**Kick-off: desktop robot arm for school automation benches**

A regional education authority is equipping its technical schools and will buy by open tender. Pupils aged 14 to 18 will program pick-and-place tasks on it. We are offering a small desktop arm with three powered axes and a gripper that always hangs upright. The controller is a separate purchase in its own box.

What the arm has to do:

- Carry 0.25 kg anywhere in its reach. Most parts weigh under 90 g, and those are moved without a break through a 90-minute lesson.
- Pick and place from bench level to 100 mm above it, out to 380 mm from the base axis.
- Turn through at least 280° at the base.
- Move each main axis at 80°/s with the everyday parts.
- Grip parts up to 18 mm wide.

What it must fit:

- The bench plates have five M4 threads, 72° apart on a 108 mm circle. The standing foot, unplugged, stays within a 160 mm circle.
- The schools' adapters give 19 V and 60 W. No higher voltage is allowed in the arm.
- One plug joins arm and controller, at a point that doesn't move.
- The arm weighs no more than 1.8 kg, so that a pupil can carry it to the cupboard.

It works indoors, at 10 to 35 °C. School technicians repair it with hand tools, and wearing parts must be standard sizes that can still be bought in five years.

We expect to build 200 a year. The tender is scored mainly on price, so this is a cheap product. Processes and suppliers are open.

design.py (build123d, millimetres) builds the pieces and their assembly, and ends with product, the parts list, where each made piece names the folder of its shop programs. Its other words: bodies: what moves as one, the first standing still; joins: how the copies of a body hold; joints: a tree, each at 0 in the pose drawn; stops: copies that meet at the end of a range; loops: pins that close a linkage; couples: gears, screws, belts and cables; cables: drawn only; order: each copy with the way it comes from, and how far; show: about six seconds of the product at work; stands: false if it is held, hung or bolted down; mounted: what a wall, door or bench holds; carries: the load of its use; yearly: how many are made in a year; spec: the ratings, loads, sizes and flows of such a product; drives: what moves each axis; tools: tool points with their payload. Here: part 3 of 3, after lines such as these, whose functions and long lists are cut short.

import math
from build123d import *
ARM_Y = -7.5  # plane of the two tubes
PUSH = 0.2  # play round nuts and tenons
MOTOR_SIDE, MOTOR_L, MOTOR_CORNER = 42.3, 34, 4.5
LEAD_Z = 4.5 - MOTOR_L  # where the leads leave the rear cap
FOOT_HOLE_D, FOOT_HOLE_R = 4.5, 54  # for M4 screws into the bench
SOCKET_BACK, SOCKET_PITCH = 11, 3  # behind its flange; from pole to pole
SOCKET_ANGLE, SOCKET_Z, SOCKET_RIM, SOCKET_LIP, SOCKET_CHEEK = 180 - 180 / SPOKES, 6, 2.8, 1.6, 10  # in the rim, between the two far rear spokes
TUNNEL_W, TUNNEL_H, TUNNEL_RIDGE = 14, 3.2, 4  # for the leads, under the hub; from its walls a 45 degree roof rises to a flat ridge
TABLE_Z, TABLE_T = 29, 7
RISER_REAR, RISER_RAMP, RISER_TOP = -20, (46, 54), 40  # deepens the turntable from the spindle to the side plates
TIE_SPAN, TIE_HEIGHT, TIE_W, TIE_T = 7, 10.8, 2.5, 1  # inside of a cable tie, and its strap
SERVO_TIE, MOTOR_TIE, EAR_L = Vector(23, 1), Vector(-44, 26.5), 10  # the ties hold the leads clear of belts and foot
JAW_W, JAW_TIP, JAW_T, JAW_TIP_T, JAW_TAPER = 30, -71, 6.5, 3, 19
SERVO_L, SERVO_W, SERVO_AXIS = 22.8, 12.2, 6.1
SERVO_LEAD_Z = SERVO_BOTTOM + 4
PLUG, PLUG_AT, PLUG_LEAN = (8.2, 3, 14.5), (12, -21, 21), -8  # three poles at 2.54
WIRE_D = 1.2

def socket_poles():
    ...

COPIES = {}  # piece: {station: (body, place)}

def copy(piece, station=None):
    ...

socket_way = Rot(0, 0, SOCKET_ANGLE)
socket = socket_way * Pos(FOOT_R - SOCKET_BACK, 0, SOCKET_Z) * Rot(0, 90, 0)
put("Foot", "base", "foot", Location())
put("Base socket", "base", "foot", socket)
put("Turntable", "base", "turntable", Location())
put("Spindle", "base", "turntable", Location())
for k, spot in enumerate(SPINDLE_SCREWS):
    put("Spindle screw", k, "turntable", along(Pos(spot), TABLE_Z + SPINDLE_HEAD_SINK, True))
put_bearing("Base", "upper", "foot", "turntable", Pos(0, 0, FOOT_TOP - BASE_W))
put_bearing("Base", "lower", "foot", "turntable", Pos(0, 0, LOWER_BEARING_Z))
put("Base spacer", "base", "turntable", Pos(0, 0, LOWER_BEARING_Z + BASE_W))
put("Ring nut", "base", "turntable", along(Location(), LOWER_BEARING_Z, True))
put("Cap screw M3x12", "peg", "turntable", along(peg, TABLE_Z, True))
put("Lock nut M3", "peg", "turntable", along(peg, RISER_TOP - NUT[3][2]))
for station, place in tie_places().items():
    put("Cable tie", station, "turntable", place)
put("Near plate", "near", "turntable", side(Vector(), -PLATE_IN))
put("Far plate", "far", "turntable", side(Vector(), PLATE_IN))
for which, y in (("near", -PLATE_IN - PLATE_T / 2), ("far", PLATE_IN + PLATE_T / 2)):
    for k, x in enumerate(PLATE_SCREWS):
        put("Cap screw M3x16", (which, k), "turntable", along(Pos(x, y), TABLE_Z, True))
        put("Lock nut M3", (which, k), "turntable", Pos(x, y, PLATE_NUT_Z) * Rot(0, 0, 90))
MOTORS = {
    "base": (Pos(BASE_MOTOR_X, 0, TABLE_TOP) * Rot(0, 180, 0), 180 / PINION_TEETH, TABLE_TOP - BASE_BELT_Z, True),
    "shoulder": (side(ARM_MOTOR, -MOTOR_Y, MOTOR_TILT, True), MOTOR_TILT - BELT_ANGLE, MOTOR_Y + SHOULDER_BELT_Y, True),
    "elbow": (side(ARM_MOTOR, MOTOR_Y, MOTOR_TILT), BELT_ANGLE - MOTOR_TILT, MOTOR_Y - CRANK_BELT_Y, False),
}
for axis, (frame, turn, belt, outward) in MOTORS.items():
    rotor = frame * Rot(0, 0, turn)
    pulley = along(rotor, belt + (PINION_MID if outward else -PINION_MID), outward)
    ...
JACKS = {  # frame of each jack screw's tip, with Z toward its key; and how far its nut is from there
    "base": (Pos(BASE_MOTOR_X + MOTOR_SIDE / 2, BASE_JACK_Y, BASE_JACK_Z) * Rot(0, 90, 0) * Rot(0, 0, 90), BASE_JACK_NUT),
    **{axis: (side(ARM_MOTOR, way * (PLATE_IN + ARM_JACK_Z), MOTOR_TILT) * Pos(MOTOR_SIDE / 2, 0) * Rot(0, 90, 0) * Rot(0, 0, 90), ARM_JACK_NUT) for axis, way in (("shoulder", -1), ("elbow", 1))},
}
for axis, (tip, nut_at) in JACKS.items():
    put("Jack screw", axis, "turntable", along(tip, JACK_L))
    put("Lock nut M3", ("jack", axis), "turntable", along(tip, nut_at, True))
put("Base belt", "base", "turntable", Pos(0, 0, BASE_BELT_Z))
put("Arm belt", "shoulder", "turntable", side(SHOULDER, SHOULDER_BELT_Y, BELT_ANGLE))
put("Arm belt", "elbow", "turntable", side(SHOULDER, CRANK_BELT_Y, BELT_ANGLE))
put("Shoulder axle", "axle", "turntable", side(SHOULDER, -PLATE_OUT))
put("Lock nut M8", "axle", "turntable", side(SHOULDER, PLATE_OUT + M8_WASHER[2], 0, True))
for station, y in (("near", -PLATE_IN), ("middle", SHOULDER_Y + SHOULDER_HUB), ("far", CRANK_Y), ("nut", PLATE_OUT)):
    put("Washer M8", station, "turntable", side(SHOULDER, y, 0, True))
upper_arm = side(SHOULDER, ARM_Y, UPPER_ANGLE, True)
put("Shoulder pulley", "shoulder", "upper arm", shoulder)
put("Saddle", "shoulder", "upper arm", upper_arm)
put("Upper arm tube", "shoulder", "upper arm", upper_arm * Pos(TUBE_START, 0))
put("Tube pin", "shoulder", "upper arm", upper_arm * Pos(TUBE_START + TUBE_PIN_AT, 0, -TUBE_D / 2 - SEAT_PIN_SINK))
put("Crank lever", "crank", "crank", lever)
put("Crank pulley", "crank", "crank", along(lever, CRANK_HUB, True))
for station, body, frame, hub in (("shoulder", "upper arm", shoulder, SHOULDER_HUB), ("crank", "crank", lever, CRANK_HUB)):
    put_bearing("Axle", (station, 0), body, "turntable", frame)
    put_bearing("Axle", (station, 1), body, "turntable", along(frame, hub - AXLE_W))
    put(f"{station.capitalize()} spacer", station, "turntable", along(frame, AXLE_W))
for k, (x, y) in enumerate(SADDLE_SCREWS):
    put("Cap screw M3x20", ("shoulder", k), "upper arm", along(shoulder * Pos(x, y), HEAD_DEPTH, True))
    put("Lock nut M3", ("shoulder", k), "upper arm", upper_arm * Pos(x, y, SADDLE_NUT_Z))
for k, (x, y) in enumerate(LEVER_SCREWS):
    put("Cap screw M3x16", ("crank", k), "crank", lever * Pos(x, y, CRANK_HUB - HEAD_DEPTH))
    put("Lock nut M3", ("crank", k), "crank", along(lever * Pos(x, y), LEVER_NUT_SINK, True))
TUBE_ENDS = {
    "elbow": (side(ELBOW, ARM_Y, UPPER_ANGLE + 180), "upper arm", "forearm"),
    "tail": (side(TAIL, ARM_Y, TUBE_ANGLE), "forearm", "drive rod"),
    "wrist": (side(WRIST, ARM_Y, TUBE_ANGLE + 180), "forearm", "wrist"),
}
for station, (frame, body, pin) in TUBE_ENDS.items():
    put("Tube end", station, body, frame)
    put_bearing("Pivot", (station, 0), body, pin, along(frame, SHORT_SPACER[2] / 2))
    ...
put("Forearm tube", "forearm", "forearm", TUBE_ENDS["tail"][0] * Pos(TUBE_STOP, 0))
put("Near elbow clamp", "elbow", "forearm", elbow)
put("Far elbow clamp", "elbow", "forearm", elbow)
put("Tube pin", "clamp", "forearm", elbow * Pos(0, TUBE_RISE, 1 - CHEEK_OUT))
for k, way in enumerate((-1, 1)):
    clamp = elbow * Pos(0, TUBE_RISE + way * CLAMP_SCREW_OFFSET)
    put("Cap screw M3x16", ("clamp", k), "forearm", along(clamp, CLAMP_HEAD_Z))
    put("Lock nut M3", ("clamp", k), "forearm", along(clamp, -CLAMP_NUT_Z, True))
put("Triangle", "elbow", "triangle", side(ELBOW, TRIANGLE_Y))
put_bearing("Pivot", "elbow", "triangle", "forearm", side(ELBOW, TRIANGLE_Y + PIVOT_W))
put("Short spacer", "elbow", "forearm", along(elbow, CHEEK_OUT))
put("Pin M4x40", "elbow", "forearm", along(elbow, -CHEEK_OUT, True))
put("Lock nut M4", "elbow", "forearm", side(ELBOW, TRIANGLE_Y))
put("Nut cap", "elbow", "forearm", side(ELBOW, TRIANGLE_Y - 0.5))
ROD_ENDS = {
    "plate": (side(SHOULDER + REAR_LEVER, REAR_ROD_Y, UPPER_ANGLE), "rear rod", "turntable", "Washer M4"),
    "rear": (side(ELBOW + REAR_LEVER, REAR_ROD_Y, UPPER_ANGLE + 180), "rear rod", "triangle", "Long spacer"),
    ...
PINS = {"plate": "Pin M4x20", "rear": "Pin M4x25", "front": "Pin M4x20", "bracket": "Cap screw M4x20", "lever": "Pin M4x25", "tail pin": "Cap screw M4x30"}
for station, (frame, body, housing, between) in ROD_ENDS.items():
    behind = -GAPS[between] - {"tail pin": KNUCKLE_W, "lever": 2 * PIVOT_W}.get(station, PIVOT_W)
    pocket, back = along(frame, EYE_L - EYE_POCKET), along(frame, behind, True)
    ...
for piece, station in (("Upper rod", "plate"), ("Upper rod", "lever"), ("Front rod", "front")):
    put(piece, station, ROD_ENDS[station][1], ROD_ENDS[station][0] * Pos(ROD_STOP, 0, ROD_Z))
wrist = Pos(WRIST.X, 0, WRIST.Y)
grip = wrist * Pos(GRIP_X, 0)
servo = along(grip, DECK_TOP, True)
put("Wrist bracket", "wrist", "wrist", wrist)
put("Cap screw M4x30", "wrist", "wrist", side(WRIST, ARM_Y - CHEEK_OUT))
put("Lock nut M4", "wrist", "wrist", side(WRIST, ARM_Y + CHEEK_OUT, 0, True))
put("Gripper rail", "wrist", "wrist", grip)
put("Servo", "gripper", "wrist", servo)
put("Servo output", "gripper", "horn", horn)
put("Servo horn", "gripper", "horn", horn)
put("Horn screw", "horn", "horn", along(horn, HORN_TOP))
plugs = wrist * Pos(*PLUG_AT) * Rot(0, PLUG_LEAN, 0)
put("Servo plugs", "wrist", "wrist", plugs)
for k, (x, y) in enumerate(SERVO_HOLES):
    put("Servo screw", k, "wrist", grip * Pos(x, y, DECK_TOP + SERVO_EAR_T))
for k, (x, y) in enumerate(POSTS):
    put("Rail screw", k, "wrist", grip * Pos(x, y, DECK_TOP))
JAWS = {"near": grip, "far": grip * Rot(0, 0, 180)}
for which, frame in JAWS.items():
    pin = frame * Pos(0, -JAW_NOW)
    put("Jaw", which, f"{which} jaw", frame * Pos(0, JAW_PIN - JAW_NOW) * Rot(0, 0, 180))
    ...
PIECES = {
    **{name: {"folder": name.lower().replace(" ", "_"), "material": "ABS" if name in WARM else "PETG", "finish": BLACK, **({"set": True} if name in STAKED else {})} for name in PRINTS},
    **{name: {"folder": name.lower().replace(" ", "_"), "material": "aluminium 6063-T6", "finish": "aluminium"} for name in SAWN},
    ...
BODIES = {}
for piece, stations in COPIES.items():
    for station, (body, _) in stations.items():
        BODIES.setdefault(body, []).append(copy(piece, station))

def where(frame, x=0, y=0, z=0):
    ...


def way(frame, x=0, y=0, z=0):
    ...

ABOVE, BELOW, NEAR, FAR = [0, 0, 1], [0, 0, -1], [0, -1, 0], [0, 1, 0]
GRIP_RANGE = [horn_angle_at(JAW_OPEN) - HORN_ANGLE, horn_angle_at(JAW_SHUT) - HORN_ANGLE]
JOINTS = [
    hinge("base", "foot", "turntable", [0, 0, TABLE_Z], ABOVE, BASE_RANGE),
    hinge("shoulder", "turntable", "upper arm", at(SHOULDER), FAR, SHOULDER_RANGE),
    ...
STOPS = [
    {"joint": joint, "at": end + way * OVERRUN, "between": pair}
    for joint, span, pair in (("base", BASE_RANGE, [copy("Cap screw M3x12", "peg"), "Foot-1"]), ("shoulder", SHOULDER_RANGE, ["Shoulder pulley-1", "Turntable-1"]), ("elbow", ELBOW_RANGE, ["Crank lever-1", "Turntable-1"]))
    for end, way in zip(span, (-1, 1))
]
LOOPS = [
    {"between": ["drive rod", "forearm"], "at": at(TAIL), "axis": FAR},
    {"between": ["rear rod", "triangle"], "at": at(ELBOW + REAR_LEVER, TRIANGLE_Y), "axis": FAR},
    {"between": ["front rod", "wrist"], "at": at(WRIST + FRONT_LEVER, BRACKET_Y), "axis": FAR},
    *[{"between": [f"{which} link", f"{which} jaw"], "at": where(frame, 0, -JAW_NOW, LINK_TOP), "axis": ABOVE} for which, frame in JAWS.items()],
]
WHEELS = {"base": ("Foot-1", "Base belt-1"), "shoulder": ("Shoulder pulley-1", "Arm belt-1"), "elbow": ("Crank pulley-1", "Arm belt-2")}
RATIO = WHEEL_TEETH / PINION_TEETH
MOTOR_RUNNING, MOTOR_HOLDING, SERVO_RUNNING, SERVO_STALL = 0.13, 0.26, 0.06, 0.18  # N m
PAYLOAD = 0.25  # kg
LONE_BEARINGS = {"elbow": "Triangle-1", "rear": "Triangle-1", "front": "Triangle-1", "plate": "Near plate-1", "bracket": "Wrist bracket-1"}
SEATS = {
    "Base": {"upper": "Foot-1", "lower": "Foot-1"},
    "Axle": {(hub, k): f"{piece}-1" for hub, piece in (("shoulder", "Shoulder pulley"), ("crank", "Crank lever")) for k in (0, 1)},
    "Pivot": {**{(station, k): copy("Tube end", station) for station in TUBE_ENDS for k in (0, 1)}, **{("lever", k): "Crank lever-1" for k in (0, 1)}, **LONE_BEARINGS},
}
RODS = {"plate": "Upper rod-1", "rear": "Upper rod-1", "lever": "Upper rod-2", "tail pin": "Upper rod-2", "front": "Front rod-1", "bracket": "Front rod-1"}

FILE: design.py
JOINS = [
    *[[copy(f"{kind} bearing outer ring", station), housing, "stake" if kind == "Pivot" and station in LONE_BEARINGS else "press"] for kind, seats in SEATS.items() for station, housing in seats.items()],
    *[[copy("Tube end", station), "Upper arm tube-1" if station == "elbow" else "Forearm tube-1", "clamp"] for station in TUBE_ENDS],
    *[[copy("Rod end", station), held, "clamp"] for station, held in RODS.items()],
    ["Saddle-1", "Upper arm tube-1", "clamp"], ["Shoulder pulley-1", "Upper arm tube-1", "clamp"],
    ["Near elbow clamp-1", "Forearm tube-1", "clamp"], ["Far elbow clamp-1", "Forearm tube-1", "clamp"],
    *[[copy("Nut cap", station), copy(PINS.get(station, "Pin M4x40"), station), "press"] for station in COPIES["Nut cap"]],
    *[[copy("Jaw pad", which), copy("Jaw", which), "glue"] for which in JAWS],
    *[[copy("Tube pin", station), "Upper arm tube-1" if body == "upper arm" else "Forearm tube-1", "press"] for station, (body, _) in COPIES["Tube pin"].items()],
    *[[copy("Cable tie", station), "Turntable-1", "tie"] for station in COPIES["Cable tie"]],
    ["Base socket-1", "Foot-1", "snap"],
]


# Order of assembly


def step(what, source=None, travel=40):
    return {"put": [what] if isinstance(what, str) else what, **({"from": source, "travel": travel} if source else {})}


def group(name, steps, source=None, travel=60):
    return [{"group": name, "steps": steps}, step(f"@{name}", source, travel)]


def bearing(kind, station, source):
    return step([copy(f"{kind} bearing {ring} ring", station) for ring in ("outer", "inner")], source, 25)


def several(piece, *stations):
    return [copy(piece, station) for station in stations]


def motor_steps(axis):
    frame = MOTORS[axis][0]
    unit = [step([copy(piece, axis) for piece in ("Motor", "Motor case screws", "Motor grommet", "Motor shaft")]),
            step(copy("Motor pulley", axis), way(frame, z=1)), *[step(copy("Set screw", (axis, k)), way(COPIES["Set screw"][axis, k][1], z=1), 10) for k in (0, 1)]]
    return [*group(f"{axis} motor", unit, way(frame, z=-1), 40), step(several("Motor screw", *[(axis, k) for k in range(4)]), way(frame, z=1), 12)]


def plate_steps(which, axis, inward):
    return [step(f"{which.capitalize()} plate-1"), step(several("Lock nut M3", (which, 0), (which, 1), ("jack", axis)), inward, 15), *motor_steps(axis)]


def tube_end_steps(station):
    frame = TUBE_ENDS[station][0]
    front, back = way(frame, z=1), way(frame, z=-1)
    steps = [step(copy("Tube end", station)), bearing("Pivot", (station, 0), front), step(copy("Short spacer", (station, "between")), back, 20), bearing("Pivot", (station, 1), back)]
    return [*group(f"{station} end", steps, way(frame, x=-1), 30), step(copy("Tube pin", station), back, 10), step(copy("Lock nut M3", station), back, 15), step(copy("Cap screw M3x12", station), front, 20)]


def rod_steps(*stations):
    return [step(RODS[stations[0]]), *[step(copy("Rod end", station), way(ROD_ENDS[station][0], x=-1), 25) for station in stations]]


def rod_clamp_steps(*stations):
    frames = {station: ROD_ENDS[station][0] for station in stations}
    return [each for station, frame in frames.items() for each in (step(copy("Lock nut M3", station), way(frame, y=1), 8), step(copy("Cap screw M3x12", station), way(frame, y=-1), 13))]


def pin_steps(station):
    """The pin, and the washer or spacer that then hangs on it."""
    head = way(ROD_ENDS[station][0], z=1 if station == "bracket" else -1)
    return [step(copy(PINS[station], station), head, 35), step(copy(ROD_ENDS[station][3], station), [-v for v in head], 20)]


def nut_steps(station):
    source = way(ROD_ENDS[station][0], z=-1 if station == "bracket" else 1)
    return [step(copy(piece, station), source, 15) for piece in ("Lock nut M4", "Nut cap") if station in COPIES[piece]]


def jaw_steps(which, outside, inside):
    return group(f"{which} finger", [step(copy("Jaw", which)), step(copy("Jaw pad", which), inside, 10)], outside, 40)


def axle_washer(station):
    return step(copy("Washer M8", station), FAR, 80)


UP_THE_ARM = way(upper_arm, x=1)
UPPER_ARM_STEPS = [
    step("Shoulder pulley-1"), bearing("Axle", ("shoulder", 0), NEAR), step("Shoulder spacer-1", FAR), bearing("Axle", ("shoulder", 1), FAR),
    step(copy("Tube pin", "shoulder"), FAR, 20), step("Upper arm tube-1", FAR), step("Saddle-1", FAR), step(several("Lock nut M3", ("shoulder", 0), ("shoulder", 1)), FAR, 15),
    step(several("Cap screw M3x20", ("shoulder", 0), ("shoulder", 1)), NEAR, 30), *tube_end_steps("elbow"),
]
CRANK_STEPS = [
    step("Crank lever-1"), bearing("Axle", ("crank", 0), FAR), step("Crank spacer-1", NEAR), bearing("Axle", ("crank", 1), NEAR), *[bearing("Pivot", ("lever", k), NEAR) for k in (0, 1)],
    step("Crank pulley-1", NEAR), step(several("Lock nut M3", ("crank", 0), ("crank", 1)), FAR, 15), step(several("Cap screw M3x16", ("crank", 0), ("crank", 1)), NEAR, 25),
    *pin_steps("lever"), *group("drive rod", rod_steps("lever"), NEAR, 20), *nut_steps("lever"),
]
# The shoulder is threaded onto its axle piece by piece. Slid in, a motor leaves its belt loose enough to pass the 16 flange of its pulley.
SHOULDER_STEPS = [
    *plate_steps("near", "shoulder", FAR), bearing("Pivot", "plate", NEAR), step("Shoulder axle-1", NEAR, 90), axle_washer("near"),
    *group("upper arm", UPPER_ARM_STEPS, FAR, 80), {"put": ["Arm belt-1"], "in_place": "threaded"}, axle_washer("middle"), *group("crank", CRANK_STEPS, FAR, 60), axle_washer("far"),
    *group("far side", plate_steps("far", "elbow", NEAR), FAR, 50), {"put": ["Arm belt-2"], "in_place": "threaded"}, axle_washer("nut"), step("Lock nut M8-1", FAR, 20),  # 2 N m
]
# The leads go down the spindle and are tied while the turntable's underside is free. The base belt hangs on the motor's pulley, and comes down with it.
TURNTABLE_STEPS = [
    step("Turntable-1"), step("Spindle-1", ABOVE, 50), step(several("Spindle screw", *COPIES["Spindle screw"]), BELOW, 30),
    step(several("Lock nut M3", "peg", ("jack", "base")), ABOVE, 15), step(copy("Cap screw M3x12", "peg"), BELOW, 30), *motor_steps("base"),
    *group("shoulder", SHOULDER_STEPS, ABOVE, 70), step(several("Cap screw M3x16", *[(which, k) for which in ("near", "far") for k in (0, 1)]), BELOW, 25),
    {"put": several("Cable tie", *COPIES["Cable tie"]), "in_place": "tied"}, {"put": ["Base belt-1"], "in_place": "threaded"},
]
FOREARM_STEPS = [
    step("Forearm tube-1"), *tube_end_steps("tail"), *tube_end_steps("wrist"), step("Far elbow clamp-1", FAR), step(copy("Tube pin", "clamp"), FAR, 10), step("Near elbow clamp-1", NEAR),
    step(several("Lock nut M3", ("clamp", 0), ("clamp", 1)), FAR, 15), step(several("Cap screw M3x16", ("clamp", 0), ("clamp", 1)), NEAR, 25),
    *pin_steps("tail pin"), step(copy("Rod end", "tail pin"), FAR, 20), *nut_steps("tail pin"),
]
HORN_STEPS = [
    step("Servo horn-1"), step(several("Link screw", *JAWS), ABOVE, 12), step(several("Link sleeve", *JAWS), BELOW, 10), step(several("Jaw link", *JAWS), BELOW, 10),
    step(several("Lock nut M2", *JAWS), BELOW, 10),
]
# The rail's ledges and sole, and the links' eyes, are wiped with PTFE grease before the jaws go on.
GRIPPER_STEPS = [
    step("Gripper rail-1"), *jaw_steps("near", NEAR, FAR), *jaw_steps("far", FAR, NEAR), step(several("Jaw collar", *JAWS), ABOVE, 20), step(several("Jaw sleeve", *JAWS), ABOVE, 20),
    *group("horn", HORN_STEPS, ABOVE, 20), step(several("Cap screw M3x30", *JAWS), ABOVE), step(several("Lock nut M3", *JAWS), BELOW, 25),
]
WRIST_STEPS = [
    step("Wrist bracket-1"), bearing("Pivot", "bracket", NEAR), step(["Servo-1", "Servo output-1"], ABOVE, 50), step(several("Servo screw", 0, 1), ABOVE, 15),
    *group("gripper", GRIPPER_STEPS, BELOW, 25), step(several("Rail screw", *range(4)), ABOVE, 20), step("Horn screw-1", BELOW, 65),
]
TRIANGLE_STEPS = [
    step("Triangle-1"), *[bearing("Pivot", station, NEAR) for station in ("elbow", "rear", "front")],
    *pin_steps("rear"), *group("rear rod", rod_steps("plate", "rear"), NEAR, 20), *nut_steps("rear"),
    *pin_steps("front"), *group("front rod", rod_steps("front", "bracket"), NEAR, 20), *nut_steps("front"), *pin_steps("bracket"),
]
# The rod ends are clamped once their pins have set them parallel. The motor screws are driven once, to 0.1 N m, which holds a motor flat and lets
# its jack screw slide it; the belts are tightened, first and in service, by the jack screws alone.
ORDER = [
    *group("foot", [step("Foot-1"), bearing("Base", "upper", ABOVE), step("Base spacer-1", BELOW), bearing("Base", "lower", BELOW), step("Base socket-1", way(socket, z=1), 20)]),
    *group("turntable", TURNTABLE_STEPS, ABOVE), step("Ring nut-1", BELOW, 15),
    *[step(copy("Jack screw", axis), way(tip, z=1), 100) for axis, (tip, _) in JACKS.items()],
    *group("forearm", FOREARM_STEPS, UP_THE_ARM), step("Pin M4x40-1", FAR, 50), step(copy("Short spacer", "elbow"), NEAR, 20),
    *group("wrist", WRIST_STEPS, [1, 0, 0]), step(copy("Cap screw M4x30", "wrist"), NEAR), step(copy("Lock nut M4", "wrist"), FAR, 15),
    *pin_steps("plate"), *group("levelling", TRIANGLE_STEPS, NEAR, 30), step(copy("Lock nut M4", "elbow"), NEAR, 15), step(copy("Nut cap", "elbow"), NEAR, 15),
    *nut_steps("plate"), *nut_steps("bracket"), *rod_clamp_steps(*ROD_ENDS), step("Servo plugs-1", ABOVE),
]


# Wiring


def lead(route, colours, across, twist=0, poles=()):
    """Wires along a route of (body, point): side by side, or twisted by so many degrees from point to point. They may fan out to poles of the socket."""
    points = [Vector(*point) for _, point in route]
    legs = [(b - a).normalized() for a, b in zip(points, points[1:])]
    wires, across = [[] for _ in colours], Vector(*across)
    for k, (body, _) in enumerate(route):
        ahead = (legs[max(k - 1, 0)] + legs[min(k, len(legs) - 1)]).normalized()
        across = (across - ahead * across.dot(ahead)).normalized()
        for n, wire in enumerate(wires):
            aside = across.rotate(Axis((0, 0, 0), ahead), 90 * n + twist * k) * 0.75 if twist else across * (n - 1)
            wire.append([body, list(points[k] + aside * WIRE_D), list(ahead)])
    for wire, (x, y) in zip(wires, poles):
        wire.append(["foot", where(socket, x, y), way(socket, z=1)])
    return [{"d": WIRE_D, "finish": f"{colour} plastic", "through": wire} for colour, wire in zip(colours, wires)]


def to_socket(spot, lane):
    """Down the spindle at this spot of its bore, where the lead lies loose and twists with the base, then along one of four lanes of the foot's tunnel."""
    across = (lane - 1.5) * TUNNEL_W / 4
    pole = (lane - 1.5) * 2 * SOCKET_PITCH
    low = (socket_way.inverse() * Pos(*spot)).position
    tunnel = [(low.X, low.Y, 12), (low.X + 1.5, (low.Y + across) / 2, 4.6), *[(x, across, TUNNEL_H / 2 + PUSH) for x in (9, 17, 26)], (40, pole, SOCKET_Z - 1)]
    return [("turntable", (*spot, RISER_TOP - 6)), *[("foot", where(socket_way, *point)) for point in tunnel]]


def motor_lead(axis, points, spot, lane):
    frame = MOTORS[axis][0]
    start = [where(frame, MOTOR_SIDE / 2 + out, 0, LEAD_Z) for out in (-2, 0.5)]
    return lead([("turntable", point) for point in start + points] + to_socket(spot, lane), MOTOR_COLOURS, way(frame, z=1), 50, socket_poles()[4 * lane:4 * lane + 4])


def tube_exit(station):
    """From inside the tube out through the way in its end."""
    frame, body, _ = TUBE_ENDS[station]
    return [(body, where(frame, x, y)) for x, y in ((45, -2), (19, -2), (11.8, -4.4), (9.8, -10.5))]


def on_wrist(*points):
    return [("wrist", where(wrist, *point)) for point in points]


MOTOR_COLOURS, SERVO_COLOURS = ["#c01822", "#16608f", "#127a62", "#141414"], ["#4a2412", "#d8261a", "#f5a000"]
UNDER_MOTOR = [(24, 57.5, 52.5), (25, 57, 44), (23, 56, 35), (14, 55, 29.5), (-3, 52, 28), (-22, 46, 26.5), (-40, 40, 29)]
TIED_Z = TABLE_Z + TIE_HEIGHT - 1.9
SHOULDER_LEAD = [(x, -y, z) for x, y, z in UNDER_MOTOR[:-1]] + [
    (-38, -44, 30), (-52, -42, 39), (-66, -41, 43), (-76, -44, 39), (-80, -48, 29), (-77, -49, 20), (-68, -46, 18), (-62, -39, 23), (-60, -32, 32), (-55, -28.6, 37.5),
    *[(MOTOR_TIE.X + x, -MOTOR_TIE.Y - 1.7, TIED_Z) for x in (-4, 4)], (-32, -26.5, 39), (-23.5, -21.6, 42), (-15, -13.5, 42), (-7, -7, 42), (-2.6, -4.4, 40),
]
BASE_LEAD = [
    (-69.5, -3, 62), (-69, -10, 55), (-69, -19, 48), (-71, -28, 42), (-74, -36, 35), (-75, -41, 26), (-70, -39, 20.5), (-66, -33, 23), (-64, -28, 31), (-59, -25.3, 37.5),
    *[(MOTOR_TIE.X + x, -MOTOR_TIE.Y + 1.7, TIED_Z) for x in (-6, 3)], (-32, -24, 42), (-23.5, -21.2, 45.4), (-19, -13, 45), (-15.5, -6, 42.5), (-10, -2, 42), (-5.2, -0.6, 40),
]
ELBOW_LEAD = UNDER_MOTOR + [
    (-53, 38, 31), (-58, 32, 35), (-55, 27.5, 37.7), *[(MOTOR_TIE.X + x, MOTOR_TIE.Y, TIED_Z) for x in (-4, 4)],
    (-32, 24.5, 41), (-24, 21.6, 47), (-18.5, 16, 50), (-16.5, 9, 47.5), (-13, 5, 43), (-7, 3.8, 42), (-2.6, 3.4, 39.6),
]
SERVO_LEAD = [("wrist", where(servo, SERVO_AXIS + out, 0, SERVO_LEAD_Z)) for out in (-1.5, 4)] + on_wrist(
    (58, -4, 15), (68.5, -14, 12), (70, -27, 7), (64, -36, 4), (56, -40, 9), (45, -43, 23), (33, -44, 37), (23, -38, 50), (16, -30, 62), (10, -24, 67), (6.5, -21, 62),
) + [("wrist", where(plugs, z=2 * PLUG[2] + out)) for out in (4, 0)]

EXTENSION = [  # through both tubes, with a loop of slack at each joint
    *[("wrist", where(plugs, z=z)) for z in (0, -2)], *on_wrist((9, -18, 14), (3, -12.5, 15)), ("forearm", where(wrist, -4.5, -8, 16.5)),
    *reversed(tube_exit("wrist")), *tube_exit("tail"), *[("forearm", (x, ARM_Y, z)) for x, z in ((-113.5, 243), (-120.5, 238), (-116, 230), (-99, 226))],
    *[("upper arm", (x, ARM_Y, z)) for x, z in ((-82, 215), (-72.5, 207))], *reversed(tube_exit("elbow")),
    *[("upper arm", where(upper_arm, *point)) for point in ((45, 1.5, 3), (20, 1.5, 3), (15.3, -2.5, 3.5), (13.3, -8, 6), (6, -15, 8), (-5, -16, 8))],
    *[("turntable", (x, SERVO_TIE.Y, z)) for x, z in ((54, 58), (56, 48), (47, 43), (35, 41.2))],  # slack for the shoulder, between the pulleys
    *[("turntable", (SERVO_TIE.X + x, SERVO_TIE.Y, RISER_TOP + WIRE_D / 2)) for x in (5, 2, -2, -10)], ("turntable", (6, 0.7, 39.8)),
    *to_socket((3.3, 0.5), 0),
]

# The controller is sold apart and stands in a box of its own; its cable plugs into the socket in the foot (5 A a pole), and doesn't move.
# There are no encoders or switches: at power-up each stall-sensing driver runs its axis at 1 A onto the stop at the start of its range, and counts
# steps from there. Shoulder and crank run back together, so that the angle between the arms stays inside its limits; the base follows.
# There is no stop button and no brake: pulling the supply's plug cuts both rails, and the arm sinks onto its stops or the bench.
# 19 V, 3.2 A, from a mains adapter: three chopper drivers, 1 A a phase lasting (4.8 W a motor), 1.3 A for moves with a load
#   elbow motor: poles 5 to 8; base motor: poles 9 to 12; shoulder motor: poles 13 to 16; four wires of 26 AWG each
# 5 V, 1 A, from the controller's regulator: gripper servo on poles 1 (ground), 2 (5 V) and 3 (pulse), by the extension lead and the servo's own;
#   the controller shuts the jaws into their soft pads until the servo draws 0.25 A, its running torque, and holds that angle for the carry
CABLES = [
    *motor_lead("shoulder", SHOULDER_LEAD, (-1, -3.5), 3), *motor_lead("base", BASE_LEAD, (-3.6, -0.3), 2), *motor_lead("elbow", ELBOW_LEAD, (-1, 3.3), 1),
    *lead(SERVO_LEAD, SERVO_COLOURS, FAR), *lead(EXTENSION, SERVO_COLOURS, [1, 0, 0], poles=socket_poles()[:3]),
]

product = {
    "name": "UStepper Robot Arm 4, desktop parallel-linkage robot arm with gripper",
    "yearly": 200,
    "pieces": PIECES,
    "bodies": BODIES,
    "joins": JOINS,
    "joints": JOINTS,
    "stops": STOPS,
    "loops": LOOPS,
    "couples": [{"follows": f"{axis} rotor", "drive": axis, "between": [copy("Motor pulley", axis), wheel], "belt": belt} for axis, (wheel, belt) in WHEELS.items()],
    "drives": [
        *[{"joint": axis, "by": [copy("Motor", axis), copy("Motor shaft", axis)], "rated": RATIO * MOTOR_RUNNING, "peak": RATIO * MOTOR_HOLDING, "speed": 90} for axis in MOTORS],
        {"joint": "grip", "by": ["Servo-1", "Servo output-1"], "rated": SERVO_RUNNING, "peak": SERVO_STALL, "speed": 400},
    ],
    "tools": [{"on": "Gripper rail-1", "at": where(grip, z=JAW_TIP + 10), "payload_kg": PAYLOAD}],
    "cables": CABLES,
    "order": ORDER,
    "show": [
        {"move": {"base": -40, "shoulder": 50, "grip": GRIP_RANGE[0]}, "seconds": 1.2},
        {"move": {"shoulder": 70, "elbow": 54}, "seconds": 0.9},
        {"move": {"grip": GRIP_RANGE[1] - 20}, "seconds": 0.4},
        {"move": {"shoulder": 35, "elbow": 5}, "seconds": 0.8},
        {"move": {"base": 50}, "seconds": 1.1},
        {"move": {"shoulder": 70, "elbow": 54}, "seconds": 0.8},
        {"move": {"grip": GRIP_RANGE[0]}, "seconds": 0.4},
        {"move": {"base": 0, "shoulder": 0, "elbow": 0, "grip": 0}, "seconds": 1.2},
    ],
    "stands": False,
    "mounted": ["Foot-1"],  # by five screws of the user's, which suit the bench
    "carries": [{"on": several("Jaw", *JAWS), "newtons": PAYLOAD * 9.81}],
    "spec": {
        "grams": 1400,
        "volts": 19,
        "watts": 60,
        "mates": [["Foot-1", f"PCD {2 * FOOT_HOLE_R}"]],
        "work": [
            {"drive": "grip", "by": "motor", "out": "near jaw", "travel": 10, "newtons": 2.5, "rated": 1000 * SERVO_RUNNING},  # the grip that carries the payload
            {"drive": "grip", "by": "motor", "out": "near jaw", "travel": 10, "newtons": 5, "rated": 1000 * SERVO_STALL},  # a squeeze of a few seconds, at the servo's peak
        ],
    },
}
